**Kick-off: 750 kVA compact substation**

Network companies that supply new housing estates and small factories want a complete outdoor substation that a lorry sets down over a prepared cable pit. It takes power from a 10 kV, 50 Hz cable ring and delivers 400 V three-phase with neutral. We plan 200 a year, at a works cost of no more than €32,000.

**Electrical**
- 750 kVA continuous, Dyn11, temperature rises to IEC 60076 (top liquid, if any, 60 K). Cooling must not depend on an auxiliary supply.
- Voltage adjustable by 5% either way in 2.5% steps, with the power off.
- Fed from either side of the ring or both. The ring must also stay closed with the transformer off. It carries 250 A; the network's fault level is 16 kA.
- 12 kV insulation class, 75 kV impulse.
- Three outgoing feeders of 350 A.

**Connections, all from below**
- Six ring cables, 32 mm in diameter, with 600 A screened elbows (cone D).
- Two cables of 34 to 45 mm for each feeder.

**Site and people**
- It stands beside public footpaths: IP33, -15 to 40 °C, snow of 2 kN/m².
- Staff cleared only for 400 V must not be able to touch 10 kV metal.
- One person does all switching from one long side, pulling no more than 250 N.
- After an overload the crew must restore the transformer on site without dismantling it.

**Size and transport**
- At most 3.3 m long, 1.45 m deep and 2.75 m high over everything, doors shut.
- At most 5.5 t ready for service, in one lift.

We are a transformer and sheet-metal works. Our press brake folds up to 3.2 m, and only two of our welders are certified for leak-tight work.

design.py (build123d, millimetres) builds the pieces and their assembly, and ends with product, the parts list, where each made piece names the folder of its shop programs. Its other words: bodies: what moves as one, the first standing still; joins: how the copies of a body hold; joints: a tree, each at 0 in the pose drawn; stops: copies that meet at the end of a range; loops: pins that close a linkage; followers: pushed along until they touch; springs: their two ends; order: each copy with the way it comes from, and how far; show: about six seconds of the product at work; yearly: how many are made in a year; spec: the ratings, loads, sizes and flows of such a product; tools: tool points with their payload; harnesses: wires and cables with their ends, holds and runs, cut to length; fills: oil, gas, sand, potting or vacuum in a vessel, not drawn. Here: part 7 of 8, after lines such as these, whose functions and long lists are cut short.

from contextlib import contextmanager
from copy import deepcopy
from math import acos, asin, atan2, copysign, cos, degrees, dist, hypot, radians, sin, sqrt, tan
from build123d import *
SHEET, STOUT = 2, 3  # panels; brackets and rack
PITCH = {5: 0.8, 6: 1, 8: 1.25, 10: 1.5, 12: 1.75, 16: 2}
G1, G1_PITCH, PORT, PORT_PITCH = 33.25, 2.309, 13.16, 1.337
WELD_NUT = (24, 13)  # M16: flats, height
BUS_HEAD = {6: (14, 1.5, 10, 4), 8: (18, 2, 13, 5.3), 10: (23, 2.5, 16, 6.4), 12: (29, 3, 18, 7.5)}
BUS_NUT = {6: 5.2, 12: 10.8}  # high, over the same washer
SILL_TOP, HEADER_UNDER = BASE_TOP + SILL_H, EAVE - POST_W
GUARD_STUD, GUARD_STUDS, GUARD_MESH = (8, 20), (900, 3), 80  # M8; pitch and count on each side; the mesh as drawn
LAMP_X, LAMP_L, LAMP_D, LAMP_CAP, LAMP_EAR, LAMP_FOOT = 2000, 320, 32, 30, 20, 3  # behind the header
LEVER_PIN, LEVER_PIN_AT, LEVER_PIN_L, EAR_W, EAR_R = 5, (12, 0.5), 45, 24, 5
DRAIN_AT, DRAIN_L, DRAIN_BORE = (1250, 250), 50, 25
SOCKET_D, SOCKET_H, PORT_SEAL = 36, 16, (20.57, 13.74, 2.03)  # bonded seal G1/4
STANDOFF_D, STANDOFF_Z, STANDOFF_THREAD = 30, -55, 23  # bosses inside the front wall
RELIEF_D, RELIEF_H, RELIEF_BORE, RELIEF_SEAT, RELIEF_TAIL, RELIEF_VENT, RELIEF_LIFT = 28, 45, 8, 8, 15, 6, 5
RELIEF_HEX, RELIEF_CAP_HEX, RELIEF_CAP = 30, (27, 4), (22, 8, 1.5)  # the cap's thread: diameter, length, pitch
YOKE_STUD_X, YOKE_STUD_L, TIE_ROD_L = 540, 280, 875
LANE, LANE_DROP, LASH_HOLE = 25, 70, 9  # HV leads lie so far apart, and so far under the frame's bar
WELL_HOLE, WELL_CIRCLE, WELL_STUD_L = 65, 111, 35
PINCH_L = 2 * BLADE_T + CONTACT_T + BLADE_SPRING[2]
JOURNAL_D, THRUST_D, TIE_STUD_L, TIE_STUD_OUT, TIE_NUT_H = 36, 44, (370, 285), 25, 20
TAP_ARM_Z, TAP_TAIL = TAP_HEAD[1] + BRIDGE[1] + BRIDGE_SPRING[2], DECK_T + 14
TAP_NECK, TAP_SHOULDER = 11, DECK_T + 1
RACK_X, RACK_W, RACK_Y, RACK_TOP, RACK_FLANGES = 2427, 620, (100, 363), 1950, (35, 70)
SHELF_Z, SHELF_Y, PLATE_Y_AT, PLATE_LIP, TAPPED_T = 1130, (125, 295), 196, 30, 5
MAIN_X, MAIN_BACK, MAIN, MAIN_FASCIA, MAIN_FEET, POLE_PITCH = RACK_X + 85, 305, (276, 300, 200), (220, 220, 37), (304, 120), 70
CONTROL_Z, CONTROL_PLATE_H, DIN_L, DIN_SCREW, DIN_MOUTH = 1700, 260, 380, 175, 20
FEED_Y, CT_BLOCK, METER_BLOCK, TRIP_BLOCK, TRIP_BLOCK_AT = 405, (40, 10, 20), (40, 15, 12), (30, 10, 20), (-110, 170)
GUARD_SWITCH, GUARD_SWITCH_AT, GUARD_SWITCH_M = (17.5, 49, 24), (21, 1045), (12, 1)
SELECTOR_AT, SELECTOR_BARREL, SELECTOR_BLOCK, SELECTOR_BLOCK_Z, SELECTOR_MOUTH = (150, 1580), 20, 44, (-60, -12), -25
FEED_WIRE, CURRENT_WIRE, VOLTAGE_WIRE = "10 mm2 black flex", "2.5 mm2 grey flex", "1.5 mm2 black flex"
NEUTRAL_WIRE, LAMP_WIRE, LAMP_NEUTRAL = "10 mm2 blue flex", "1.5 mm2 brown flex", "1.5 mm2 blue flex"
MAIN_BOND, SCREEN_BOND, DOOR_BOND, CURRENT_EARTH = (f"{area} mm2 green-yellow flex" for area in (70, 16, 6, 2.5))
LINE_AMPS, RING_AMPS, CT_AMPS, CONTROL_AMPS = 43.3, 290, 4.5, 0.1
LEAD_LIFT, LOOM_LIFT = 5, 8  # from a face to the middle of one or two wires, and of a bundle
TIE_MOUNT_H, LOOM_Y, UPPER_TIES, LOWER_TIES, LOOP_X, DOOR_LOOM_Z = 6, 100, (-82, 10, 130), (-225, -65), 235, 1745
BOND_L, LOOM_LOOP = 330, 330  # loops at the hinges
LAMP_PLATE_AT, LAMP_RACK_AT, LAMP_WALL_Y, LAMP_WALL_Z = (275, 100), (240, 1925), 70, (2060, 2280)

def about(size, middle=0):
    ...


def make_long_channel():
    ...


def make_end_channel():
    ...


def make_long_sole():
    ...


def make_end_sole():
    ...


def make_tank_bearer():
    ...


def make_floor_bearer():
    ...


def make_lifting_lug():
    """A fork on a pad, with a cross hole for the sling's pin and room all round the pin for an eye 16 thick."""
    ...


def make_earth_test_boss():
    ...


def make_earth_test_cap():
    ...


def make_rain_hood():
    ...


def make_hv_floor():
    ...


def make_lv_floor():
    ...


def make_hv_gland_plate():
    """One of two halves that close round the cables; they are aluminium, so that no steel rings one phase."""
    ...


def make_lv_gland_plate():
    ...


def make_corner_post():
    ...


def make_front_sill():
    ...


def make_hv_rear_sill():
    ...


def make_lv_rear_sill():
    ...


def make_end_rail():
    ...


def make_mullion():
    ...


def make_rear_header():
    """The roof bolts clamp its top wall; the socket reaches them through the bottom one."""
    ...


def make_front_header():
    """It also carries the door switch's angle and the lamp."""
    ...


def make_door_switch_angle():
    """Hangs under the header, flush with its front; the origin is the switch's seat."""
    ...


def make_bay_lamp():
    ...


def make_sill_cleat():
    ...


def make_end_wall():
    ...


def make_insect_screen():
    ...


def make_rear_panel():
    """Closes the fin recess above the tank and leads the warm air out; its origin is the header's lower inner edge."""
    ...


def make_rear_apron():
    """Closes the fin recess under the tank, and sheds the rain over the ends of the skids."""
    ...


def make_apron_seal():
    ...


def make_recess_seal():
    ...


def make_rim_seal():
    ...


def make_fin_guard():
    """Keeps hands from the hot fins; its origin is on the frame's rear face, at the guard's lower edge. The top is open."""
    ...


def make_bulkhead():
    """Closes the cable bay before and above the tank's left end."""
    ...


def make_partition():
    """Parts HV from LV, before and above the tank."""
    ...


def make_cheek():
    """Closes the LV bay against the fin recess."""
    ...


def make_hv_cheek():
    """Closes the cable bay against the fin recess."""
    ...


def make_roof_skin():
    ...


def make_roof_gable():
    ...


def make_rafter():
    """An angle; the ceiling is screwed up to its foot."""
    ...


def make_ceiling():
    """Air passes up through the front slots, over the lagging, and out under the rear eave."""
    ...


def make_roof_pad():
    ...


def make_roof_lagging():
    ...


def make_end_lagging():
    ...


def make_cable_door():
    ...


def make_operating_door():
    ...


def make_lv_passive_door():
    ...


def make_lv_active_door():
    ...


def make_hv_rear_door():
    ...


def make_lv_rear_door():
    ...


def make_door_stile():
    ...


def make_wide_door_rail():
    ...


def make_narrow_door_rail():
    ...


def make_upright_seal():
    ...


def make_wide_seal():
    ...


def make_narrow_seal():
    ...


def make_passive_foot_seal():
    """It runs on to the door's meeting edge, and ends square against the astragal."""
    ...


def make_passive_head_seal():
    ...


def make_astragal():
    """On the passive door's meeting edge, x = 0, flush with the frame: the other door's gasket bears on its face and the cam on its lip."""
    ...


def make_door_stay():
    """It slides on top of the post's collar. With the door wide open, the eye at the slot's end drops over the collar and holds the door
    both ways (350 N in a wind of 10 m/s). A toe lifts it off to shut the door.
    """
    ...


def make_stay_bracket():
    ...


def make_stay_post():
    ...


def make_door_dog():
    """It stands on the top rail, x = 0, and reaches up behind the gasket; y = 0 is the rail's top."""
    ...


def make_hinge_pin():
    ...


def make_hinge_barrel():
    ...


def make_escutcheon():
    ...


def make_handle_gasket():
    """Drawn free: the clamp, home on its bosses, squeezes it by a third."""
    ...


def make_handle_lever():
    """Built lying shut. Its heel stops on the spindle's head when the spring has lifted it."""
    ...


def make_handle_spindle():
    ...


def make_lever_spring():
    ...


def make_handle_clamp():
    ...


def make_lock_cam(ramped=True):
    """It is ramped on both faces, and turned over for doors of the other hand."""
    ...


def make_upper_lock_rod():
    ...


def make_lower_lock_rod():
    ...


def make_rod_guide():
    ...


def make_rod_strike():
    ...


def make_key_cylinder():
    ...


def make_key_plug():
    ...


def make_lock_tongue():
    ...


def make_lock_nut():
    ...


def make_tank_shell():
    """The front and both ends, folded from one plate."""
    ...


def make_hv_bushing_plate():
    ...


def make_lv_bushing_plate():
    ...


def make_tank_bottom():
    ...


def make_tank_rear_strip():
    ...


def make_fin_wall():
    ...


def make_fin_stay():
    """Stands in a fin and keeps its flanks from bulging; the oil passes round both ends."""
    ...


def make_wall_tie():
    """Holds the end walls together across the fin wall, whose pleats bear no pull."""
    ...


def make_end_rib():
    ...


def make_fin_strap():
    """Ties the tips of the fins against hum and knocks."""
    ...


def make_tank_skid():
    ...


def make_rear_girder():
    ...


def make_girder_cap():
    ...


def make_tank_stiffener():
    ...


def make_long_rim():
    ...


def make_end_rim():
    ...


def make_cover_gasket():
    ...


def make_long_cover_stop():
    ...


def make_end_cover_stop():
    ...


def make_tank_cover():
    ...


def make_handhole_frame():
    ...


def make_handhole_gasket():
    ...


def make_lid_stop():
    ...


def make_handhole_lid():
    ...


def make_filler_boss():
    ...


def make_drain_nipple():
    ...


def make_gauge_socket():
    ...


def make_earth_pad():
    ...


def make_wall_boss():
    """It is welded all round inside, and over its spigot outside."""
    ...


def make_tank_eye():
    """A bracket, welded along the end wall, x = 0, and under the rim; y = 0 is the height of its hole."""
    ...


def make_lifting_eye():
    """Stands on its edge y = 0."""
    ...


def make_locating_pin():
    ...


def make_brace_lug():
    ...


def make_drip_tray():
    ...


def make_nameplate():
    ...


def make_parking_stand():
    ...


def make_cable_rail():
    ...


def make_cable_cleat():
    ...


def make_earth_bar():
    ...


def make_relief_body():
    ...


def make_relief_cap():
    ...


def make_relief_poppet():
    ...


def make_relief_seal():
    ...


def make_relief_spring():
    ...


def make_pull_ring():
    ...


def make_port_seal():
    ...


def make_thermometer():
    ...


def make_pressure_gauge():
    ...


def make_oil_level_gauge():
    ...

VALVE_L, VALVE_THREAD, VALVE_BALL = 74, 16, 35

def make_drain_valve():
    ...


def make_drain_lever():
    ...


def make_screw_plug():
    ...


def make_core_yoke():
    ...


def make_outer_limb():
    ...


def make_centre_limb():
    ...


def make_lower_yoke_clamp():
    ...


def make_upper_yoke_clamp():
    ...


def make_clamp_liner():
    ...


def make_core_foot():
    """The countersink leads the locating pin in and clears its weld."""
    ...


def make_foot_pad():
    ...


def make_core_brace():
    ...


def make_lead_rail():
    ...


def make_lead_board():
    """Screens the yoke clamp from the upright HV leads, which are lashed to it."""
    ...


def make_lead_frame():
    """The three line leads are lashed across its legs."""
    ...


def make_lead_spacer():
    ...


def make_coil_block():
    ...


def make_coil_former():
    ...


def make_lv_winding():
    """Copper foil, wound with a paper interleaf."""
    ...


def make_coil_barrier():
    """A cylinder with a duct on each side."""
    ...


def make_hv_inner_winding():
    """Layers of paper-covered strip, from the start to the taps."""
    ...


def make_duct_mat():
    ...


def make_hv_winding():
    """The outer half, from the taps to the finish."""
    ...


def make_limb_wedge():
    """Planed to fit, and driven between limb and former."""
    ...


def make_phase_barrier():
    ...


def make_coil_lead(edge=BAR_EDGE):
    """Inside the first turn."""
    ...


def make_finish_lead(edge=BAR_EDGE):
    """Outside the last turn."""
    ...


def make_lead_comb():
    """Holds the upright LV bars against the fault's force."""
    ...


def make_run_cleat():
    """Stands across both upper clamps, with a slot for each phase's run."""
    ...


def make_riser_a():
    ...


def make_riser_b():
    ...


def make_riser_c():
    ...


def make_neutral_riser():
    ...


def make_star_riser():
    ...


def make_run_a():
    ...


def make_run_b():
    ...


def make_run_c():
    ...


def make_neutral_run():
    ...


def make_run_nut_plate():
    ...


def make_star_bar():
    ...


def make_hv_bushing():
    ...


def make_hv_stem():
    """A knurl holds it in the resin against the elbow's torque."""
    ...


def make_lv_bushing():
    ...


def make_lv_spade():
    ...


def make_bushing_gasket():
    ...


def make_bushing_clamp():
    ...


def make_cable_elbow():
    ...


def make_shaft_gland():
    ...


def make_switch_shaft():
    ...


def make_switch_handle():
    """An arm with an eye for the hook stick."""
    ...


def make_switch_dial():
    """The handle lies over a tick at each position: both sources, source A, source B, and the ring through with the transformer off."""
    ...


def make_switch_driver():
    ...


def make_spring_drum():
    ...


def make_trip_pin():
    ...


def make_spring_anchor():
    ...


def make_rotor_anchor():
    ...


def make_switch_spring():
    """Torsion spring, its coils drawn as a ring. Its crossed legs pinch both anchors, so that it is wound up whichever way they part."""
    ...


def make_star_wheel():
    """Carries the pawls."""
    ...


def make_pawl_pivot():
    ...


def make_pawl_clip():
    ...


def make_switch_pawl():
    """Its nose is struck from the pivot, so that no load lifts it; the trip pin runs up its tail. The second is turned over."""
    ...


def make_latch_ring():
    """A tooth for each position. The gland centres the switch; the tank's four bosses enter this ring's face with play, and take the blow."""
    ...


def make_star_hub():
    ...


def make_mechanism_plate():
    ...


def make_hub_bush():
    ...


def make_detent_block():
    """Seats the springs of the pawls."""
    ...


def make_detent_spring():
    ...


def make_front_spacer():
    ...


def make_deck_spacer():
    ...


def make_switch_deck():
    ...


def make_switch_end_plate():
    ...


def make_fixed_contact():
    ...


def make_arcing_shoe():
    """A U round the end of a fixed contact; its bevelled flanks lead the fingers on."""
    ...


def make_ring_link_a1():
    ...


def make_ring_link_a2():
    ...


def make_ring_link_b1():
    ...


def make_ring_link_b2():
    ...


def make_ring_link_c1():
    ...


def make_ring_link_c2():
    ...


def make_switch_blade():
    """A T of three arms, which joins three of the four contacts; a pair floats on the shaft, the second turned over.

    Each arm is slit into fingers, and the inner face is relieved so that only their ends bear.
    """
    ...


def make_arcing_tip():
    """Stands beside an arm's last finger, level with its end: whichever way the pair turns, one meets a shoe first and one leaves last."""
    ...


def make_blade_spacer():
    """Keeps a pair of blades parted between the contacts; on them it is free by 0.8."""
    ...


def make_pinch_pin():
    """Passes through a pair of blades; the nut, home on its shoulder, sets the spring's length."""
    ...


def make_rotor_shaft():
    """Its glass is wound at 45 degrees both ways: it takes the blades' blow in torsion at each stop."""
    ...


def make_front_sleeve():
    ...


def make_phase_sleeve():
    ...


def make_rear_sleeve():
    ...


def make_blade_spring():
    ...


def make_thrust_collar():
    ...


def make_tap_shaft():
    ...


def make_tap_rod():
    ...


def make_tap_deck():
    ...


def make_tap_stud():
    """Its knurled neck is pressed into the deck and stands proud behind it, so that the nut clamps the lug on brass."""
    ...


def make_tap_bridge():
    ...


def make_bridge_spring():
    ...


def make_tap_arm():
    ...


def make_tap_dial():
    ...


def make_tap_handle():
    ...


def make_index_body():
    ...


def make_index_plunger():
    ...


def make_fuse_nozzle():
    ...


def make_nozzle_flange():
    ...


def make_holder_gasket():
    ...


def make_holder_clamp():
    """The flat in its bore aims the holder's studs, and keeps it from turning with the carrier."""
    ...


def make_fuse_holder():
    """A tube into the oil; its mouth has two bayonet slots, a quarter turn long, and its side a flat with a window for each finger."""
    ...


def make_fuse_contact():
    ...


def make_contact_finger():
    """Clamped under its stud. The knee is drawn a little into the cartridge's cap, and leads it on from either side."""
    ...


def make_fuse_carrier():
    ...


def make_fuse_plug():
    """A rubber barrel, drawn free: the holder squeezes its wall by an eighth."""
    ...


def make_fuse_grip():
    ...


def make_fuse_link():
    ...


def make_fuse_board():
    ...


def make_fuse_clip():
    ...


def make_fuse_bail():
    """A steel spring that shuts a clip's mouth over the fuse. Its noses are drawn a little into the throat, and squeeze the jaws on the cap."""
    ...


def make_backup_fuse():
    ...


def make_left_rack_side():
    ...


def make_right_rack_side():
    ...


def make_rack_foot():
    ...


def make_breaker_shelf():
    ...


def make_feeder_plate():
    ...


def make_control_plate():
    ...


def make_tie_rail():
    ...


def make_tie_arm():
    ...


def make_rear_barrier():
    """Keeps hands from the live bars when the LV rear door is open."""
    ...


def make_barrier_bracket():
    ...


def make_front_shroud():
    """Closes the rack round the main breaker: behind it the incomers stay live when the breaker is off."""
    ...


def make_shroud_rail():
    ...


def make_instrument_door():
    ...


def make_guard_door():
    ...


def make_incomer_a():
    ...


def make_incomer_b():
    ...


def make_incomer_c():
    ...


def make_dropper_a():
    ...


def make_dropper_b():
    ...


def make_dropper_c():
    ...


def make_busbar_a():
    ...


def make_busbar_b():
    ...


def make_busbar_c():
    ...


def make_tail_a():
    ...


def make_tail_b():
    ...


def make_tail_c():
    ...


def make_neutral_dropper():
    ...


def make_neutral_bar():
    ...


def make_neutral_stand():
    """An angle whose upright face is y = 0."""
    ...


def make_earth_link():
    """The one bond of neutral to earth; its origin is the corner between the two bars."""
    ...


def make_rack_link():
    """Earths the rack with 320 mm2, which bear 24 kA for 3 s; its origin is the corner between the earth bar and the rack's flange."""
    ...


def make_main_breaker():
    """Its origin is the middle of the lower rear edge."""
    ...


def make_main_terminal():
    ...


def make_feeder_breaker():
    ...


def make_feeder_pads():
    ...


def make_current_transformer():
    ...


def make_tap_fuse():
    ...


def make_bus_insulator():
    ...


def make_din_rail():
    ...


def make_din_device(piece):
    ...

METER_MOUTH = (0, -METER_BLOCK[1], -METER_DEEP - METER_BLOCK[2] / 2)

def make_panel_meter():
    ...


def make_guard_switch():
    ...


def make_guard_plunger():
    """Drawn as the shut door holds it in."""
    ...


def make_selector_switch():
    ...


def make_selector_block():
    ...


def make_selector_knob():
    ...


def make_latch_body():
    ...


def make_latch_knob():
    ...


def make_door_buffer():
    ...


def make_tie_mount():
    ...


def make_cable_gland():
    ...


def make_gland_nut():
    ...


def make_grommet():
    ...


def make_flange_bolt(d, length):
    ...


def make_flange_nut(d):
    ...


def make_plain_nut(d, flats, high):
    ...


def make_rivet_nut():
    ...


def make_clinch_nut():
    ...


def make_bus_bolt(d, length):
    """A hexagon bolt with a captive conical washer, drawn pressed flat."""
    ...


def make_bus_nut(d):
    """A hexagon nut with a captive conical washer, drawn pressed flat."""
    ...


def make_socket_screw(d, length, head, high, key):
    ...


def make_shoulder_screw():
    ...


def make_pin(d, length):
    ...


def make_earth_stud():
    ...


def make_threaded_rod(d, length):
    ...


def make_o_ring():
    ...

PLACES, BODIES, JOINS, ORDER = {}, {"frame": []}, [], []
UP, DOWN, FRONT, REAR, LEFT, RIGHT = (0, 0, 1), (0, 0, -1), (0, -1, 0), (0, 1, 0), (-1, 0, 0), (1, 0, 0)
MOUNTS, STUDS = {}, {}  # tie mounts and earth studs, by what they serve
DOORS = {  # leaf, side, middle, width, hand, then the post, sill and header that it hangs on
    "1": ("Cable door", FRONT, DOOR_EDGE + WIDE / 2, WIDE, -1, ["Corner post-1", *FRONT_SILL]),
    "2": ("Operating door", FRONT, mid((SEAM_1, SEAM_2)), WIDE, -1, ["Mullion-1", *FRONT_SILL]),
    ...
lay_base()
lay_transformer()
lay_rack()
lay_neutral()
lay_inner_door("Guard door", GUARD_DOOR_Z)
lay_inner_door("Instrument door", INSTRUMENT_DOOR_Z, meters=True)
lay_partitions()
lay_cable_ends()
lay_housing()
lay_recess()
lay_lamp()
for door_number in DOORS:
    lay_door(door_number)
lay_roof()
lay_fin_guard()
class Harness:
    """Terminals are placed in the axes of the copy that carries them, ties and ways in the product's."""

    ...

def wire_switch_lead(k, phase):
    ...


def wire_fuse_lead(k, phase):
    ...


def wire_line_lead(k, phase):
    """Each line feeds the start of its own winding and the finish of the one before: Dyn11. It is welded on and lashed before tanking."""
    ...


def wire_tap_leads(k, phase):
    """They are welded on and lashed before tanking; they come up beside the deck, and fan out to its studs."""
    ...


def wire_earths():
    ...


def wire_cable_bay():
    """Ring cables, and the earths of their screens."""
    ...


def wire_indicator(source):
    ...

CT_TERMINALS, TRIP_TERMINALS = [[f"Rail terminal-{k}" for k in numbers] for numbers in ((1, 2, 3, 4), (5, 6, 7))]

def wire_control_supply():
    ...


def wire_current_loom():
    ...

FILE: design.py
def wire_trip_loom():
    loom = Harness("Trip loom", "@control rail")
    *side, first, second = loom.mounts("trip")
    guard = loom.end("guard", "Guard switch-1", "lead", (0, GUARD_SWITCH[1] / 2, -STOUT - GUARD_SWITCH[2] / 2), REAR, pitch=GUARD_SWITCH[0] / 2)
    loom.run(guard, (*loom.at(guard)[:2], SHELF_Z + LANE), *side, (*loom.at(side[1])[:2], loom.at(first)[2]), first, second)
    loom.end("coil", "Main breaker-1", "ferrule", (TRIP_BLOCK_AT[0], MAIN[1] + TRIP_BLOCK[1], TRIP_BLOCK_AT[1]), REAR, pitch=TRIP_BLOCK[0] / 2)
    for name in ("coil", loom.terminals("relay", ["Phase relay-1"], -1, 2), loom.terminals("terminals", TRIP_TERMINALS, -1)):
        loom.run(name, (loom.at(name)[0], *loom.at(second)[1:]), second)
    loom.wire("L1 control", VOLTAGE_WIRE, CONTROL_AMPS, "terminals.1", "relay.1")
    loom.wire("phases sound", VOLTAGE_WIRE, CONTROL_AMPS, "relay.2", "guard.1")
    loom.wire("release held", VOLTAGE_WIRE, CONTROL_AMPS, "guard.2", "coil.1", "terminals.2")
    loom.wire("L2 control", VOLTAGE_WIRE, CONTROL_AMPS, "coil.2", "terminals.3")


def wire_meter_loom():
    """Along the top of the control rail, through a loop beside the hinges, and along the instrument door."""
    loom = Harness("Meter loom", "@instrument door")
    *plate, fixed = loom.mounts("control")
    *door, moving = loom.mounts("meters")
    loom.run(*plate, (*loom.at(fixed)[:2], loom.at(plate[0])[2]), fixed)
    loom.loop(fixed, LOOM_LOOP, moving, cover="grey spiral")
    loom.run(moving, (*loom.at(moving)[:2], DOOR_LOOM_Z), *door[::-1])
    for name, copies, tie in (("currents", CT_TERMINALS, 0), ("trip", TRIP_TERMINALS, 0), ("relay", ["Phase relay-1"], 1), ("breaker", ["Control breaker-1"], 1)):
        loom.terminals(name, copies, 1)
        loom.run(name, (*loom.at(name)[:2], loom.at(plate[tie])[2]), plate[tie])
    earth = loom.lug("earth", STUDS["control plate"][0], 6, UP, 1)
    loom.run(earth, (loom.at(earth)[0], *loom.at(plate[0])[1:]), plate[0])
    selector = loom.end("selector", "Selector block-1", "ferrule", (0, SELECTOR_BLOCK / 2, SELECTOR_MOUTH), REAR, pitch=SELECTOR_BLOCK / 4)
    loom.run(selector, (loom.at(selector)[0], *loom.at(door[3])[1:]), door[3])
    for k, tie, trip in zip((1, 2, 3), door, (["trip.1"], ["trip.3"], [])):
        meter = loom.end(f"A{k}", f"Ammeter-{k}", "ferrule", METER_MOUTH, FRONT, pitch=METER_BLOCK[0] / 2)
        loom.run(meter, (*loom.at(meter)[:2], DOOR_LOOM_Z), tie)
        loom.wire(f"I{k}", CURRENT_WIRE, CT_AMPS, f"currents.{k}", f"{meter}.1")
        loom.wire(f"L{k} control", VOLTAGE_WIRE, CONTROL_AMPS, *trip, f"breaker.{k}", f"relay.{k}", f"selector.{k}")
    loom.wire("I common", CURRENT_WIRE, CT_AMPS, "A1.2", "A2.2", "A3.2", "currents.4")
    loom.wire("I common>PE", CURRENT_EARTH, 0, "currents.4", earth)
    loom = Harness("Voltmeter leads", "Selector block-1")
    loom.end("selector", "Selector block-1", "ferrule", (0, SELECTOR_BLOCK / 2, METER_MOUTH[2]), REAR, pitch=METER_BLOCK[0] / 2)
    x, y, _ = loom.at(loom.end("meter", "Voltmeter-1", "ferrule", METER_MOUTH, FRONT, pitch=METER_BLOCK[0] / 2))
    loom.run("selector", *[(x + LANE, y, z) for z in about(2 * LANE, CONTROL_Z)], "meter")  # round the lamp's breaker
    for k in (1, 2):
        loom.wire(f"V{k}", VOLTAGE_WIRE, CONTROL_AMPS, f"selector.{k}", f"meter.{k}")


def wire_lamp_loom():
    """Up the rack and the end wall, and along the header to the door switch and the lamp."""
    loom = Harness("Lamp loom", MOUNTS["lamp"][-1])
    plate, rack, low, high, *header, last = loom.mounts("lamp")
    breaker = loom.terminals("breaker", ["Lamp breaker-1"], 1)
    switch = loom.end("switch", "Guard switch-2", "lead", (0, 0, -STOUT - GUARD_SWITCH[2]), DOWN, pitch=GUARD_SWITCH[0] / 2)
    lamp = loom.end("lamp", "Bay lamp-1", "ferrule", (-LAMP_L / 2, 0, LAMP_D / 2), LEFT, REAR, pitch=LAMP_D / 4)
    (x, y, z), (plate_x, plate_y, _), (rack_x, rack_y, rack_z), wall = loom.at(breaker), loom.at(plate), loom.at(rack), loom.at(low)[:2]
    loom.run(breaker, (x, y, z + LANE), (plate_x, plate_y - LOOM_LIFT, z + LANE), plate)
    loom.run(plate, (plate_x, plate_y, rack_z - 3 * LANE), (rack_x, rack_y, rack_z - 2 * LANE), rack, (rack_x, rack_y, RACK_TOP + LANE),
             (*wall, LAMP_WALL_Z[0] - 2 * LANE), low, high, (*wall, HEADER_UNDER - LANE),
             Vector(loom.at(header[0])) + Vector(LANE, 0, 0), *header, cover="grey sleeve")
    loom.run(header[-1], last, lamp, cover="grey sleeve")
    x, y, z = loom.at(switch)
    loom.run(switch, (x, y + LANE, z), (x, *loom.at(last)[1:]), header[-1], cover="grey sleeve")
    loom.wire("L3 lamp", LAMP_WIRE, CONTROL_AMPS, "breaker.1", "switch.1")
    loom.wire("L3 switched", LAMP_WIRE, CONTROL_AMPS, "switch.2", "lamp.1")
    loom.wire("N", LAMP_NEUTRAL, CONTROL_AMPS, "lamp.2", "breaker.2")


for phase_number, phase_name in enumerate("ABC"):
    for wire_lead in (wire_line_lead, wire_tap_leads, wire_switch_lead, wire_fuse_lead):
        wire_lead(phase_number, phase_name)
wire_cable_bay()
wire_indicator(0)
wire_indicator(1)
wire_control_supply()
wire_current_loom()
wire_trip_loom()
wire_meter_loom()
wire_lamp_loom()
wire_earths()


# ---------------------------------------------------------------- assembly
def copies(piece, shape):
    return [place * shape for place in PLACES[piece]]


if __name__ == "__main__":
    assembly = Compound(children=[
        *copies("Long channel", make_long_channel()),  # Long channel
        *copies("Floor bearer", make_floor_bearer()),  # Floor bearer
        *copies("Tank bearer", make_tank_bearer()),  # Tank bearer
        *copies("Weld nut M16", make_plain_nut(16, *WELD_NUT)),  # Weld nut M16
        *copies("End channel", make_end_channel()),  # End channel
        *copies("Long sole", make_long_sole()),  # Long sole
        *copies("End sole", make_end_sole()),  # End sole
        *copies("Lifting lug", make_lifting_lug()),  # Lifting lug
        *copies("Earth test boss", make_earth_test_boss()),  # Earth test boss
        *copies("HV floor", make_hv_floor()),  # HV floor
        *copies("Clinch nut", make_clinch_nut()),  # Clinch nut
        *copies("HV gland plate", make_hv_gland_plate()),  # HV gland plate
        *copies("Grommet", make_grommet()),  # Grommet
        *copies("LV floor", make_lv_floor()),  # LV floor
        *copies("LV gland plate", make_lv_gland_plate()),  # LV gland plate
        *copies("Cable gland", make_cable_gland()),  # Cable gland
        *copies("Gland nut", make_gland_nut()),  # Gland nut
        *copies("Bolt M8x16", make_flange_bolt(8, 16)),  # Bolt M8x16
        *copies("Tank bottom", make_tank_bottom()),  # Tank bottom
        *copies("Tank skid", make_tank_skid()),  # Tank skid
        *copies("Tank shell", make_tank_shell()),  # Tank shell
        *copies("Brace lug", make_brace_lug()),  # Brace lug
        *copies("Locating pin", make_locating_pin()),  # Locating pin
        *copies("Wall boss", make_wall_boss()),  # Wall boss
        *copies("Weld stud M10", make_pin(10, WELL_STUD_L)),  # Weld stud M10
        *copies("Shaft gland", make_shaft_gland()),  # Shaft gland
        *copies("Tap dial", make_tap_dial()),  # Tap dial
        *copies("Fuse nozzle", make_fuse_nozzle()),  # Fuse nozzle
        *copies("Nozzle flange", make_nozzle_flange()),  # Nozzle flange
        *copies("Gauge socket", make_gauge_socket()),  # Gauge socket
        *copies("Drain nipple", make_drain_nipple()),  # Drain nipple
        *copies("Tank stiffener", make_tank_stiffener()),  # Tank stiffener
        *copies("Drip tray", make_drip_tray()),  # Drip tray
        *copies("HV bushing plate", make_hv_bushing_plate()),  # HV bushing plate
        *copies("LV bushing plate", make_lv_bushing_plate()),  # LV bushing plate
        *copies("Earth pad", make_earth_pad()),  # Earth pad
        *copies("Tank eye", make_tank_eye()),  # Tank eye
        *copies("Parking stand", make_parking_stand()),  # Parking stand

        *copies("Cable rail", make_cable_rail()),  # Cable rail
        *copies("End rib", make_end_rib()),  # End rib
        *copies("Wall tie", make_wall_tie()),  # Wall tie
        *copies("Tank rear strip", make_tank_rear_strip()),  # Tank rear strip
        *copies("Fin wall", make_fin_wall()),  # Fin wall
        *copies("Fin stay", make_fin_stay()),  # Fin stay
        *copies("Fin strap", make_fin_strap()),  # Fin strap
        *copies("Rear girder", make_rear_girder()),  # Rear girder
        *copies("Girder cap", make_girder_cap()),  # Girder cap
        *copies("Long rim", make_long_rim()),  # Long rim
        *copies("End rim", make_end_rim()),  # End rim
        *copies("Long cover stop", make_long_cover_stop()),  # Long cover stop
        *copies("End cover stop", make_end_cover_stop()),  # End cover stop
        *copies("Switch dial", make_switch_dial()),  # Switch dial
        *copies("Nameplate", make_nameplate()),  # Nameplate
        *copies("Lead spacer", make_lead_spacer()),  # Lead spacer
        *copies("Lead frame", make_lead_frame()),  # Lead frame
        *copies("Nut M10", make_flange_nut(10)),  # Nut M10
        *copies("Core foot", make_core_foot()),  # Core foot
        *copies("Foot pad", make_foot_pad()),  # Foot pad
        *copies("Core yoke", make_core_yoke()),  # Core yoke
        *copies("Centre limb", make_centre_limb()),  # Centre limb
        *copies("Outer limb", make_outer_limb()),  # Outer limb
        *copies("Clamp liner", make_clamp_liner()),  # Clamp liner
        *copies("Lower yoke clamp", make_lower_yoke_clamp()),  # Lower yoke clamp
        *copies("Yoke stud", make_threaded_rod(16, YOKE_STUD_L)),  # Yoke stud
        *copies("Nut M16", make_flange_nut(16)),  # Nut M16
        *copies("Bolt M12x16", make_flange_bolt(12, 16)),  # Bolt M12x16
        *copies("Coil block", make_coil_block()),  # Coil block
        *copies("LV winding", make_lv_winding()),  # LV winding
        *copies("Coil lead", make_coil_lead()),  # Coil lead
        *copies("Finish lead", make_finish_lead()),  # Finish lead
        *copies("Coil former", make_coil_former()),  # Coil former
        *copies("Coil barrier", make_coil_barrier()),  # Coil barrier
        *copies("HV inner winding", make_hv_inner_winding()),  # HV inner winding
        *copies("Duct mat", make_duct_mat()),  # Duct mat
        *copies("HV winding", make_hv_winding()),  # HV winding
        *copies("Limb wedge", make_limb_wedge()),  # Limb wedge
        *copies("Phase barrier", make_phase_barrier()),  # Phase barrier
        *copies("Upper yoke clamp", make_upper_yoke_clamp()),  # Upper yoke clamp
        *copies("Lifting eye", make_lifting_eye()),  # Lifting eye
        *copies("Lead rail", make_lead_rail()),  # Lead rail
        *copies("Lead comb", make_lead_comb()),  # Lead comb
        *copies("Bolt M8x25", make_flange_bolt(8, 25)),  # Bolt M8x25
        *copies("Tie rod", make_threaded_rod(16, TIE_ROD_L)),  # Tie rod
        *copies("Lead board", make_lead_board()),  # Lead board
        *copies("Run cleat", make_run_cleat()),  # Run cleat
        *copies("Riser A", make_riser_a()),  # Riser A
        *copies("Run A", make_run_a()),  # Run A
        *copies("Riser B", make_riser_b()),  # Riser B
        *copies("Run B", make_run_b()),  # Run B
        *copies("Riser C", make_riser_c()),  # Riser C
        *copies("Run C", make_run_c()),  # Run C
        *copies("Star riser", make_star_riser()),  # Star riser
        *copies("Neutral riser", make_neutral_riser()),  # Neutral riser
        *copies("Star bar", make_star_bar()),  # Star bar
        *copies("Neutral run", make_neutral_run()),  # Neutral run
        *copies("Run nut plate", make_run_nut_plate()),  # Run nut plate
        *copies("Core brace", make_core_brace()),  # Core brace
        *copies("Bolt M12x30", make_flange_bolt(12, 30)),  # Bolt M12x30
        *copies("Bolt M12x20", make_flange_bolt(12, 20)),  # Bolt M12x20
        *copies("LV spade", make_lv_spade()),  # LV spade
        *copies("LV bushing", make_lv_bushing()),  # LV bushing
        *copies("Bushing gasket", make_bushing_gasket()),  # Bushing gasket
        *copies("Bushing clamp", make_bushing_clamp()),  # Bushing clamp
        *copies("Bus bolt M12x40", make_bus_bolt(12, 40)),  # Bus bolt M12x40
        *copies("Nut M12", make_flange_nut(12)),  # Nut M12
        *copies("Bus nut M12", make_bus_nut(12)),  # Bus nut M12
        *copies("Fuse board", make_fuse_board()),  # Fuse board
        *copies("Fuse clip", make_fuse_clip()),  # Fuse clip
        *copies("Bolt M8x20", make_flange_bolt(8, 20)),  # Bolt M8x20
        *copies("Bus bolt M8x25", make_bus_bolt(8, 25)),  # Bus bolt M8x25
        *copies("Nut M8", make_flange_nut(8)),  # Nut M8
        *copies("Backup fuse", make_backup_fuse()),  # Backup fuse
        *copies("Fuse bail", make_fuse_bail()),  # Fuse bail
        *copies("Bolt M10x20", make_flange_bolt(10, 20)),  # Bolt M10x20
        *copies("Tap shaft", make_tap_shaft()),  # Tap shaft
        *copies("Tap rod", make_tap_rod()),  # Tap rod
        *copies("Pin 6x32", make_pin(6, 32)),  # Pin 6x32
        *copies("Tap arm", make_tap_arm()),  # Tap arm
        *copies("Pin 6x40", make_pin(6, 40)),  # Pin 6x40
        *copies("Bridge spring", make_bridge_spring()),  # Bridge spring
        *copies("Tap bridge", make_tap_bridge()),  # Tap bridge
        *copies("Tap deck", make_tap_deck()),  # Tap deck
        *copies("Tap stud", make_tap_stud()),  # Tap stud
        *copies("Nut M6", make_flange_nut(6)),  # Nut M6
        *copies("Bus nut M6", make_bus_nut(6)),  # Bus nut M6
        *copies("Deck spacer", make_deck_spacer()),  # Deck spacer
        *copies("O-ring", make_o_ring()),  # O-ring
        *copies("Short tie stud", make_threaded_rod(10, TIE_STUD_L[1])),  # Short tie stud
        *copies("Tie nut", make_plain_nut(10, 17, TIE_NUT_H)),  # Tie nut
        *copies("Tap handle", make_tap_handle()),  # Tap handle
        *copies("Pin 8x20", make_pin(8, 20)),  # Pin 8x20
        *copies("Index body", make_index_body()),  # Index body
        *copies("Index plunger", make_index_plunger()),  # Index plunger
        *copies("Switch shaft", make_switch_shaft()),  # Switch shaft
        *copies("Switch driver", make_switch_driver()),  # Switch driver
        *copies("Trip pin", make_trip_pin()),  # Trip pin
        *copies("Spring drum", make_spring_drum()),  # Spring drum
        *copies("Spring anchor", make_spring_anchor()),  # Spring anchor
        *copies("Switch spring", make_switch_spring()),  # Switch spring
        *copies("Star wheel", make_star_wheel()),  # Star wheel
        *copies("Star hub", make_star_hub()),  # Star hub
        *copies("Rotor anchor", make_rotor_anchor()),  # Rotor anchor
        *copies("Pawl pivot", make_pawl_pivot()),  # Pawl pivot
        *copies("Switch pawl", make_switch_pawl()),  # Switch pawl
        *copies("Pawl clip", make_pawl_clip()),  # Pawl clip
        *copies("Mechanism plate", make_mechanism_plate()),  # Mechanism plate
        *copies("Latch ring", make_latch_ring()),  # Latch ring
        *copies("Detent block", make_detent_block()),  # Detent block
        *copies("Hub bush", make_hub_bush()),  # Hub bush
        *copies("Detent spring", make_detent_spring()),  # Detent spring
        *copies("Rotor shaft", make_rotor_shaft()),  # Rotor shaft
        *copies("Long tie stud", make_threaded_rod(10, TIE_STUD_L[0])),  # Long tie stud
        *copies("Front spacer", make_front_spacer()),  # Front spacer
        *copies("Front sleeve", make_front_sleeve()),  # Front sleeve
        *copies("Switch blade", make_switch_blade()),  # Switch blade
        *copies("Arcing tip", make_arcing_tip()),  # Arcing tip
        *copies("Pinch pin", make_pinch_pin()),  # Pinch pin
        *copies("Blade spacer", make_blade_spacer()),  # Blade spacer
        *copies("Switch deck", make_switch_deck()),  # Switch deck
        *copies("Fixed contact", make_fixed_contact()),  # Fixed contact
        *copies("Arcing shoe", make_arcing_shoe()),  # Arcing shoe
        *copies("Bolt M10x30", make_flange_bolt(10, 30)),  # Bolt M10x30
        *copies("Ring link A1", make_ring_link_a1()),  # Ring link A1
        *copies("Ring link A2", make_ring_link_a2()),  # Ring link A2
        *copies("Bus bolt M10x35", make_bus_bolt(10, 35)),  # Bus bolt M10x35
        *copies("Phase sleeve", make_phase_sleeve()),  # Phase sleeve
        *copies("Rear sleeve", make_rear_sleeve()),  # Rear sleeve
        *copies("Ring link B1", make_ring_link_b1()),  # Ring link B1
        *copies("Ring link B2", make_ring_link_b2()),  # Ring link B2
        *copies("Ring link C1", make_ring_link_c1()),  # Ring link C1
        *copies("Ring link C2", make_ring_link_c2()),  # Ring link C2
        *copies("Blade spring", make_blade_spring()),  # Blade spring
        *copies("Thrust collar", make_thrust_collar()),  # Thrust collar
        *copies("Switch end plate", make_switch_end_plate()),  # Switch end plate
        *copies("Switch handle", make_switch_handle()),  # Switch handle
        *copies("HV stem", make_hv_stem()),  # HV stem
        *copies("HV bushing", make_hv_bushing()),  # HV bushing
        *copies("Holder gasket", make_holder_gasket()),  # Holder gasket
        *copies("Fuse holder", make_fuse_holder()),  # Fuse holder
        *copies("Holder clamp", make_holder_clamp()),  # Holder clamp
        *copies("Contact screw", make_socket_screw(6, 12, 10.5, 3.3, 4)),  # Contact screw
        *copies("Contact finger", make_contact_finger()),  # Contact finger
        *copies("Fuse contact", make_fuse_contact()),  # Fuse contact
        *copies("Fuse carrier", make_fuse_carrier()),  # Fuse carrier
        *copies("Fuse plug", make_fuse_plug()),  # Fuse plug
        *copies("Fuse grip", make_fuse_grip()),  # Fuse grip
        *copies("Pin 6x50", make_pin(6, 50)),  # Pin 6x50
        *copies("Fuse link", make_fuse_link()),  # Fuse link
        *copies("Thermometer", make_thermometer()),  # Thermometer
        *copies("Port seal", make_port_seal()),  # Port seal
        *copies("Pressure gauge", make_pressure_gauge()),  # Pressure gauge
        *copies("Oil level gauge", make_oil_level_gauge()),  # Oil level gauge
        *copies("Drain valve", make_drain_valve()),  # Drain valve
        *copies("Drain lever", make_drain_lever()),  # Drain lever
        *copies("Screw plug", make_screw_plug()),  # Screw plug
        *copies("Relief poppet", make_relief_poppet()),  # Relief poppet
        *copies("Relief seal", make_relief_seal()),  # Relief seal
        *copies("Relief body", make_relief_body()),  # Relief body
        *copies("Relief spring", make_relief_spring()),  # Relief spring
        *copies("Relief cap", make_relief_cap()),  # Relief cap
        *copies("Pull ring", make_pull_ring()),  # Pull ring
        *copies("Cover gasket", make_cover_gasket()),  # Cover gasket
        *copies("Tank cover", make_tank_cover()),  # Tank cover
        *copies("Handhole frame", make_handhole_frame()),  # Handhole frame
        *copies("Filler boss", make_filler_boss()),  # Filler boss
        *copies("Bolt M12x25", make_flange_bolt(12, 25)),  # Bolt M12x25
        *copies("Handhole gasket", make_handhole_gasket()),  # Handhole gasket
        *copies("Lid stop", make_lid_stop()),  # Lid stop
        *copies("Handhole lid", make_handhole_lid()),  # Handhole lid
        *copies("Earth bar", make_earth_bar()),  # Earth bar
        *copies("Bus bolt M12x25", make_bus_bolt(12, 25)),  # Bus bolt M12x25
        *copies("Bus bolt M12x30", make_bus_bolt(12, 30)),  # Bus bolt M12x30
        *copies("Bolt M16x30", make_flange_bolt(16, 30)),  # Bolt M16x30
        *copies("Left rack side", make_left_rack_side()),  # Left rack side
        *copies("Breaker shelf", make_breaker_shelf()),  # Breaker shelf
        *copies("Feeder plate", make_feeder_plate()),  # Feeder plate
        *copies("Control plate", make_control_plate()),  # Control plate
        *copies("Tie rail", make_tie_rail()),  # Tie rail
        *copies("Tie arm", make_tie_arm()),  # Tie arm
        *copies("Right rack side", make_right_rack_side()),  # Right rack side
        *copies("Rack foot", make_rack_foot()),  # Rack foot
        *copies("Shroud rail", make_shroud_rail()),  # Shroud rail
        *copies("Hinge pin", make_hinge_pin()),  # Hinge pin
        *copies("Earth stud", make_earth_stud()),  # Earth stud
        *copies("Tie mount", make_tie_mount()),  # Tie mount
        *copies("Guard switch", make_guard_switch()),  # Guard switch
        *copies("Guard plunger", make_guard_plunger()),  # Guard plunger
        *copies("Switch nut", make_plain_nut(GUARD_SWITCH_M[0], 14, 3)),  # Switch nut
        *copies("Bolt M10x25", make_flange_bolt(10, 25)),  # Bolt M10x25
        *copies("Bus insulator", make_bus_insulator()),  # Bus insulator
        *copies("Bolt M10x16", make_flange_bolt(10, 16)),  # Bolt M10x16
        *copies("Busbar C", make_busbar_c()),  # Busbar C
        *copies("Busbar B", make_busbar_b()),  # Busbar B
        *copies("Busbar A", make_busbar_a()),  # Busbar A
        *copies("Main breaker", make_main_breaker()),  # Main breaker
        *copies("Main terminal", make_main_terminal()),  # Main terminal
        *copies("Feeder breaker", make_feeder_breaker()),  # Feeder breaker
        *copies("Feeder pads", make_feeder_pads()),  # Feeder pads
        *copies("Breaker screw", make_socket_screw(5, 120, 8.5, 5, 4)),  # Breaker screw
        *copies("Dropper A", make_dropper_a()),  # Dropper A
        *copies("Tail A", make_tail_a()),  # Tail A
        *copies("Dropper B", make_dropper_b()),  # Dropper B
        *copies("Tail B", make_tail_b()),  # Tail B
        *copies("Dropper C", make_dropper_c()),  # Dropper C
        *copies("Tail C", make_tail_c()),  # Tail C
        *copies("Bus bolt M10x20", make_bus_bolt(10, 20)),  # Bus bolt M10x20
        *copies("DIN rail", make_din_rail()),  # DIN rail
        *copies("Rail end clip", make_din_device("Rail end clip")),  # Rail end clip
        *copies("Rail terminal", make_din_device("Rail terminal")),  # Rail terminal
        *copies("Phase relay", make_din_device("Phase relay")),  # Phase relay
        *copies("Control breaker", make_din_device("Control breaker")),  # Control breaker
        *copies("Surge protector", make_din_device("Surge protector")),  # Surge protector
        *copies("Lamp breaker", make_din_device("Lamp breaker")),  # Lamp breaker
        *copies("Bolt M5x10", make_flange_bolt(5, 10)),  # Bolt M5x10
        *copies("Front shroud", make_front_shroud()),  # Front shroud
        *copies("Incomer A", make_incomer_a()),  # Incomer A
        *copies("Current transformer", make_current_transformer()),  # Current transformer
        *copies("CT screw", make_socket_screw(5, 20, 5, 0, 2.5)),  # CT screw
        *copies("Incomer B", make_incomer_b()),  # Incomer B
        *copies("Incomer C", make_incomer_c()),  # Incomer C
        *copies("Tap fuse", make_tap_fuse()),  # Tap fuse
        *copies("Bolt M6x12", make_flange_bolt(6, 12)),  # Bolt M6x12
        *copies("Neutral stand", make_neutral_stand()),  # Neutral stand
        *copies("Neutral bar", make_neutral_bar()),  # Neutral bar
        *copies("Earth link", make_earth_link()),  # Earth link
        *copies("Rack link", make_rack_link()),  # Rack link
        *copies("Bus bolt M12x35", make_bus_bolt(12, 35)),  # Bus bolt M12x35
        *copies("Neutral dropper", make_neutral_dropper()),  # Neutral dropper
        *copies("Guard door", make_guard_door()),  # Guard door
        *copies("Hinge barrel", make_hinge_barrel()),  # Hinge barrel
        *copies("Door buffer", make_door_buffer()),  # Door buffer
        *copies("Latch body", make_latch_body()),  # Latch body
        *copies("Latch knob", make_latch_knob()),  # Latch knob
        *copies("Lock nut", make_lock_nut()),  # Lock nut
        *copies("Lock tongue", make_lock_tongue()),  # Lock tongue
        *copies("Instrument door", make_instrument_door()),  # Instrument door
        *copies("Ammeter", make_panel_meter()),  # Ammeter
        *copies("Voltmeter", make_panel_meter()),  # Voltmeter
        *copies("Selector switch", make_selector_switch()),  # Selector switch
        *copies("Selector knob", make_selector_knob()),  # Selector knob
        *copies("Selector block", make_selector_block()),  # Selector block
        *copies("Bulkhead", make_bulkhead()),  # Bulkhead
        *copies("Live line indicator", make_panel_meter()),  # Live line indicator
        *copies("Partition", make_partition()),  # Partition
        *copies("Cheek", make_cheek()),  # Cheek
        *copies("HV cheek", make_hv_cheek()),  # HV cheek
        *copies("Recess seal", make_recess_seal()),  # Recess seal
        *copies("Apron seal", make_apron_seal()),  # Apron seal
        *copies("Rear apron", make_rear_apron()),  # Rear apron
        *copies("Rim seal", make_rim_seal()),  # Rim seal
        *copies("Cable elbow", make_cable_elbow()),  # Cable elbow
        *copies("Cable cleat", make_cable_cleat()),  # Cable cleat
        *copies("Bolt M8x60", make_flange_bolt(8, 60)),  # Bolt M8x60
        *copies("Front header", make_front_header()),  # Front header
        *copies("Rear header", make_rear_header()),  # Rear header
        *copies("Corner post", make_corner_post()),  # Corner post
        *copies("Mullion", make_mullion()),  # Mullion
        *copies("Front sill", make_front_sill()),  # Front sill
        *copies("Sill cleat", make_sill_cleat()),  # Sill cleat
        *copies("End rail", make_end_rail()),  # End rail
        *copies("HV rear sill", make_hv_rear_sill()),  # HV rear sill
        *copies("LV rear sill", make_lv_rear_sill()),  # LV rear sill
        *copies("Rear panel", make_rear_panel()),  # Rear panel
        *copies("Stay post", make_stay_post()),  # Stay post
        *copies("Rod strike", make_rod_strike()),  # Rod strike
        *copies("Barrier bracket", make_barrier_bracket()),  # Barrier bracket
        *copies("End wall", make_end_wall()),  # End wall
        *copies("Insect screen", make_insect_screen()),  # Insect screen
        *copies("Rain hood", make_rain_hood()),  # Rain hood
        *copies("Guard stud", make_pin(*GUARD_STUD)),  # Guard stud
        *copies("Rivet nut", make_rivet_nut()),  # Rivet nut
        *copies("Bolt M6x20", make_flange_bolt(6, 20)),  # Bolt M6x20
        *copies("Rear barrier", make_rear_barrier()),  # Rear barrier
        *copies("Earth test cap", make_earth_test_cap()),  # Earth test cap
        *copies("Cap screw", make_socket_screw(8, 16, 14, 4.4, 5)),  # Cap screw
        *copies("Door switch angle", make_door_switch_angle()),  # Door switch angle
        *copies("Bay lamp", make_bay_lamp()),  # Bay lamp
        *copies("Cable door", make_cable_door()),  # Cable door
        *copies("Door stile", make_door_stile()),  # Door stile
        *copies("Wide door rail", make_wide_door_rail()),  # Wide door rail
        *copies("Stay bracket", make_stay_bracket()),  # Stay bracket
        *copies("Door dog", make_door_dog()),  # Door dog
        *copies("Rod guide", make_rod_guide()),  # Rod guide
        *copies("Upright seal", make_upright_seal()),  # Upright seal
        *copies("Wide seal", make_wide_seal()),  # Wide seal
        *copies("Escutcheon", make_escutcheon()),  # Escutcheon
        *copies("Handle gasket", make_handle_gasket()),  # Handle gasket
        *copies("Handle clamp", make_handle_clamp()),  # Handle clamp
        *copies("Key cylinder", make_key_cylinder()),  # Key cylinder
        *copies("Key plug", make_key_plug()),  # Key plug
        *copies("HV key cylinder", make_key_cylinder()),  # HV key cylinder
        *copies("HV key plug", make_key_plug()),  # HV key plug
        *copies("Handle spindle", make_handle_spindle()),  # Handle spindle
        *copies("Lever spring", make_lever_spring()),  # Lever spring
        *copies("Handle lever", make_handle_lever()),  # Handle lever
        *copies("Lever pin", make_pin(LEVER_PIN, LEVER_PIN_L)),  # Lever pin
        *copies("Door stay", make_door_stay()),  # Door stay
        *copies("Shoulder screw", make_shoulder_screw()),  # Shoulder screw
        *copies("Lock cam", make_lock_cam()),  # Lock cam
        *copies("Upper lock rod", make_upper_lock_rod()),  # Upper lock rod
        *copies("Lower lock rod", make_lower_lock_rod()),  # Lower lock rod
        *copies("Operating door", make_operating_door()),  # Operating door
        *copies("LV passive door", make_lv_passive_door()),  # LV passive door
        *copies("Narrow door rail", make_narrow_door_rail()),  # Narrow door rail
        *copies("Astragal", make_astragal()),  # Astragal
        *copies("Narrow seal", make_narrow_seal()),  # Narrow seal
        *copies("LV active door", make_lv_active_door()),  # LV active door
        *copies("Passive foot seal", make_passive_foot_seal()),  # Passive foot seal
        *copies("Passive head seal", make_passive_head_seal()),  # Passive head seal
        *copies("HV rear door", make_hv_rear_door()),  # HV rear door
        *copies("LV rear door", make_lv_rear_door()),  # LV rear door
        *copies("Ceiling", make_ceiling()),  # Ceiling
        *copies("Roof pad", make_roof_pad()),  # Roof pad
        *copies("Roof gable", make_roof_gable()),  # Roof gable
        *copies("Rafter", make_rafter()),  # Rafter
        *copies("Roof lagging", make_roof_lagging()),  # Roof lagging
        *copies("End lagging", make_end_lagging()),  # End lagging
        *copies("Roof skin", make_roof_skin()),  # Roof skin
        *copies("Fin guard", make_fin_guard()),  # Fin guard
    ])


# ---------------------------------------------------------------- product
ORANGE, BLACK, GREY = "#dd8810 paint", "#222426 paint", "#858d92 paint"


def made(material, finish, *names, **more):
    return {name: {"folder": name.lower().replace(" ", "_"), "material": material, "finish": finish, **more} for name in names}


def bought(name, sold_as, material, finish, grams, *threads, **more):
    return {name: {"bought": sold_as, "material": material, "finish": finish, "grams": round(grams, 1),
                   **({"threads": list(threads)} if threads else {}), **more}}


def male(d, start, end, pitch=None, at=(0, 0)):
    return {"male": True, "d": d, "pitch": pitch or PITCH[d], "from": [*at, start], "to": [*at, end]}


def female(*sizes, **more):
    return {**male(*sizes, **more), "male": False}


def fasteners():
    """The bolts, nuts and pins, from the sizes in their names."""
    found = {}
    for name in PLACES:
        kind, _, size = name.rpartition(" ")
        if kind == "Pin":
            d, length = map(int, size.split("x"))
            found |= bought(name, f"full-length grooved pin {d} x {length} to ISO 8740", "free-cutting steel", "steel", d * d * length / 162)
        elif kind == "Bolt":
            d, length = map(int, size[1:].split("x"))
            sold_as = f"serrated hex flange bolt M{d} x {length}, class 8.8, zinc plated, DIN 6921"
            found |= bought(name, sold_as, "steel, class 8.8", "zinc steel", d * d * (length + 3 * d) / 165, male(d, 0, -length))
        elif kind == "Nut":
            d = int(size[1:])
            found |= bought(name, f"serrated flange nut {size}, class 8, zinc plated, DIN 6923", "steel, class 8", "zinc steel", d ** 3 / 65, female(d, 0, d))
        elif kind == "Bus bolt":
            d, length = map(int, size[1:].split("x"))
            sold_as = f"hex bolt M{d} x {length}, class 8.8, with captive conical spring washer, zinc plated, DIN 6900-5"
            found |= bought(name, sold_as, "steel, class 8.8", "zinc steel", d * d * (length + 3.5 * d) / 165, male(d, 0, BUS_HEAD[d][1] - length))
        elif kind == "Bus nut":
            d = int(size[1:])
            sold_as, washer = f"hex nut {size}, class 8, with captive conical spring washer, zinc plated", BUS_HEAD[d][1]
            found |= bought(name, sold_as, "steel, class 8", "zinc steel", d ** 3 / 60, female(d, washer, washer + BUS_NUT[d]))
    return found


HINGE = "weld-on lift-off hinge 16 x 150, drop profile, 90 kg a pair"
KEY_LOCK = "cam lock 22 x 18, 20 across the flats, quarter turn, keyed alike"
HV_KEY_LOCK = f"{KEY_LOCK} to a second key"
LATCH = "quarter-turn latch 22, 20 across the flats, with wing knob"
SELECTOR = "voltmeter selector switch, 4 positions, 22 mm mounting, 500 V 10 A"
GUARD = "panel-mount plunger limit switch M12 x 1 with nut and 2 m leads, 1 NO and 1 NC, 500 V 10 A"
BALL_VALVE = "oil drain ball valve G1, female, with lever, DN 25"
INDEX = "index plunger M12x1.5, pin 6, travel 6, no rest position"
MAIN_BREAKER = "fixed air circuit breaker 3-pole 1250 A 690 V 42 kA with undervoltage release 400 V"
FEEDER_BREAKER = "moulded-case breaker 3-pole 630 A 50 kA"  # set to 400 A

PIECES = {
    # base
    **made("mild steel S235", BLACK, "Long channel", "End channel", "Long sole", "End sole", "Tank bearer", "Floor bearer"),
    **made("structural steel S355", BLACK, "Lifting lug"),
    **made("aluminium 6061-T6", BLACK, "Earth test cap"),
    **made("stainless steel 304", "stainless steel", "Earth test boss", "Earth pad", "Parking stand", "Nameplate", "HV bushing plate", "LV bushing plate"),
    # housing, roof and doors
    **made("mild steel S235", ORANGE, "Corner post", "Front header", "Rear header", "Mullion", "Front sill", "HV rear sill", "LV rear sill",
           "End rail", "Sill cleat", "Stay post", "Rod strike", "Stay bracket", "Roof pad", "Barrier bracket", "Door dog"),
    **made("structural steel S355", ORANGE, "Door stile", "Wide door rail", "Narrow door rail"),
    **made("steel DC01", ORANGE, "End wall", "Rear panel", "Rear apron", "Rain hood", "Roof skin", "Roof gable", "Rafter", "Ceiling", "Astragal",
           "Rod guide", *(door[0] for door in DOORS.values())),
    **made("galvanised steel DX51D", "zinc steel", "HV floor", "LV floor", "Bulkhead", "Partition", "Cheek", "HV cheek", "Neutral stand",
           "Handle clamp", "Door switch angle"),
    **made("aluminium 5052-H32", "aluminium", "HV gland plate", "LV gland plate"),
    **made("foam", "light grey", "Roof lagging", "End lagging"),
    **made("rubber EPDM", "black rubber", "Upright seal", "Wide seal", "Narrow seal", "Passive foot seal", "Passive head seal"),
    **made("foam", "black rubber", "Handle gasket", "Recess seal", "Apron seal", "Rim seal"),  # closed-cell EPDM
    **made("stainless steel 304", "stainless steel", "Escutcheon", "Handle lever"),
    **made("brass C360", "chrome", "Handle spindle"),
    **made("mild steel S235", "zinc steel", "Lock cam", "Upper lock rod", "Lower lock rod", "Lock tongue", "Door stay"),
    **made("stainless steel 304", "stainless steel", "Lever spring", "Relief spring", "Bushing clamp", "Holder clamp"),
    # tank
    **made("structural steel S355", GREY, "Tank shell", "Tank rear strip", "Rear girder"),
    **made("mild steel S235", GREY, "Tank bottom", "Tank skid", "Lid stop", "Tank stiffener", "Long rim", "End rim", "Tank eye",
           "Lifting eye", "Brace lug", "Locating pin", "Tap dial", "Cable rail", "Fin strap", "Tank cover", "Handhole frame",
           "Handhole lid", "Filler boss", "Long cover stop", "End cover stop"),
    **made("stainless steel 304", "stainless steel", "Switch dial"),
    **made("mild steel S235", GREY, "Wall boss", threads=[female(10, STANDOFF_Z, STANDOFF_Z + STANDOFF_THREAD)]),
    **made("mild steel S235", GREY, "Drain nipple", threads=[male(G1, DRAIN_L - VALVE_THREAD - 4, DRAIN_L, G1_PITCH)]),
    **made("mild steel S235", GREY, "Fuse nozzle", "Nozzle flange"),
    **made("mild steel S235", GREY, "Gauge socket", threads=[female(PORT, 0, SOCKET_H, PORT_PITCH)]),
    **made("mild steel S235", GREY, "Fin wall", "Wall tie", "End rib", "Girder cap"),
    **made("mild steel S235", "bare steel", "Fin stay", "Run nut plate"),
    **made("steel DC01", GREY, "Drip tray"),
    **made("rubber NBR", "black rubber", "Cover gasket", "Handhole gasket", "Bushing gasket", "Holder gasket", "Fuse plug", "Relief seal"),
    **made("PA6", "black plastic", "Cable cleat"),
    **made("brass C360", "brass", "Relief body",
           threads=[male(PORT, 0, -RELIEF_TAIL, PORT_PITCH), female(RELIEF_CAP[0], RELIEF_H, RELIEF_H - RELIEF_CAP[1], RELIEF_CAP[2])]),
    **made("brass C360", "brass", "Relief cap", threads=[male(RELIEF_CAP[0], 0, -RELIEF_CAP[1], RELIEF_CAP[2])]),
    **made("brass C360", "brass", "Relief poppet"),
    **made("brass C360", "silver", "Tap stud", threads=[male(6, -TAP_SHOULDER, -TAP_TAIL)]),
    # core and coils
    **made("grain-oriented electrical steel", "dark grey steel", "Core yoke", "Outer limb", "Centre limb"),
    **made("mild steel S235", "#9a2a22 paint", "Lower yoke clamp", "Upper yoke clamp", "Core foot", "Core brace"),
    **made("pressboard", "#b8905a plastic", "Clamp liner", "Phase barrier"),
    **made("laminated pressboard", "#b8905a plastic", "Foot pad", "Limb wedge", "Lead frame", "Lead board"),
    **made("densified wood", "beech", "Coil block", "Lead rail", "Lead comb", "Run cleat"),
    **made("insulation winding", "#c9a468 plastic", "Coil former", "Coil barrier", "Duct mat"),
    **made("copper winding", "copper", "LV winding", "HV inner winding", "HV winding"),
    **made("copper ETP", "copper", "Coil lead", "Finish lead", "Riser A", "Riser B", "Riser C", "Neutral riser", "Star riser", "Star bar"),
    **made("laminated busbar copper", "copper", "Run A", "Run B", "Run C", "Neutral run"),
    # bushings, switch, tap changer and fuses
    **made("cast epoxy", "#7a3320 plastic", "HV bushing", "LV bushing"),
    **made("copper ETP", "silver", "HV stem", "Fixed contact", "Tap bridge"),
    **made("copper CuCr1Zr", "silver", "Switch blade"),
    **made("tungsten-copper contact", "silver", "Arcing shoe", "Arcing tip"),
    **made("laminated busbar copper", "silver", *(f"Ring link {phase}{source}" for phase in "ABC" for source in (1, 2))),
    **made("brass C360", "brass", "Pinch pin", threads=[male(8, -PINCH_L, -PINCH_L - 10)]),
    **made("structural steel S355", "zinc steel", "Switch shaft", "Switch driver", "Spring anchor", "Star wheel", "Star hub", "Rotor anchor",
           "Spring drum", "Trip pin", "Pawl pivot", "Detent block", "Tap shaft"),
    **made("structural steel S355", "blackened steel", "Mechanism plate"),
    **made("phosphor bronze", "bronze", "Shaft gland", "Hub bush"),
    **made("wear steel 450 HB", "blackened steel", "Latch ring", "Switch pawl"),
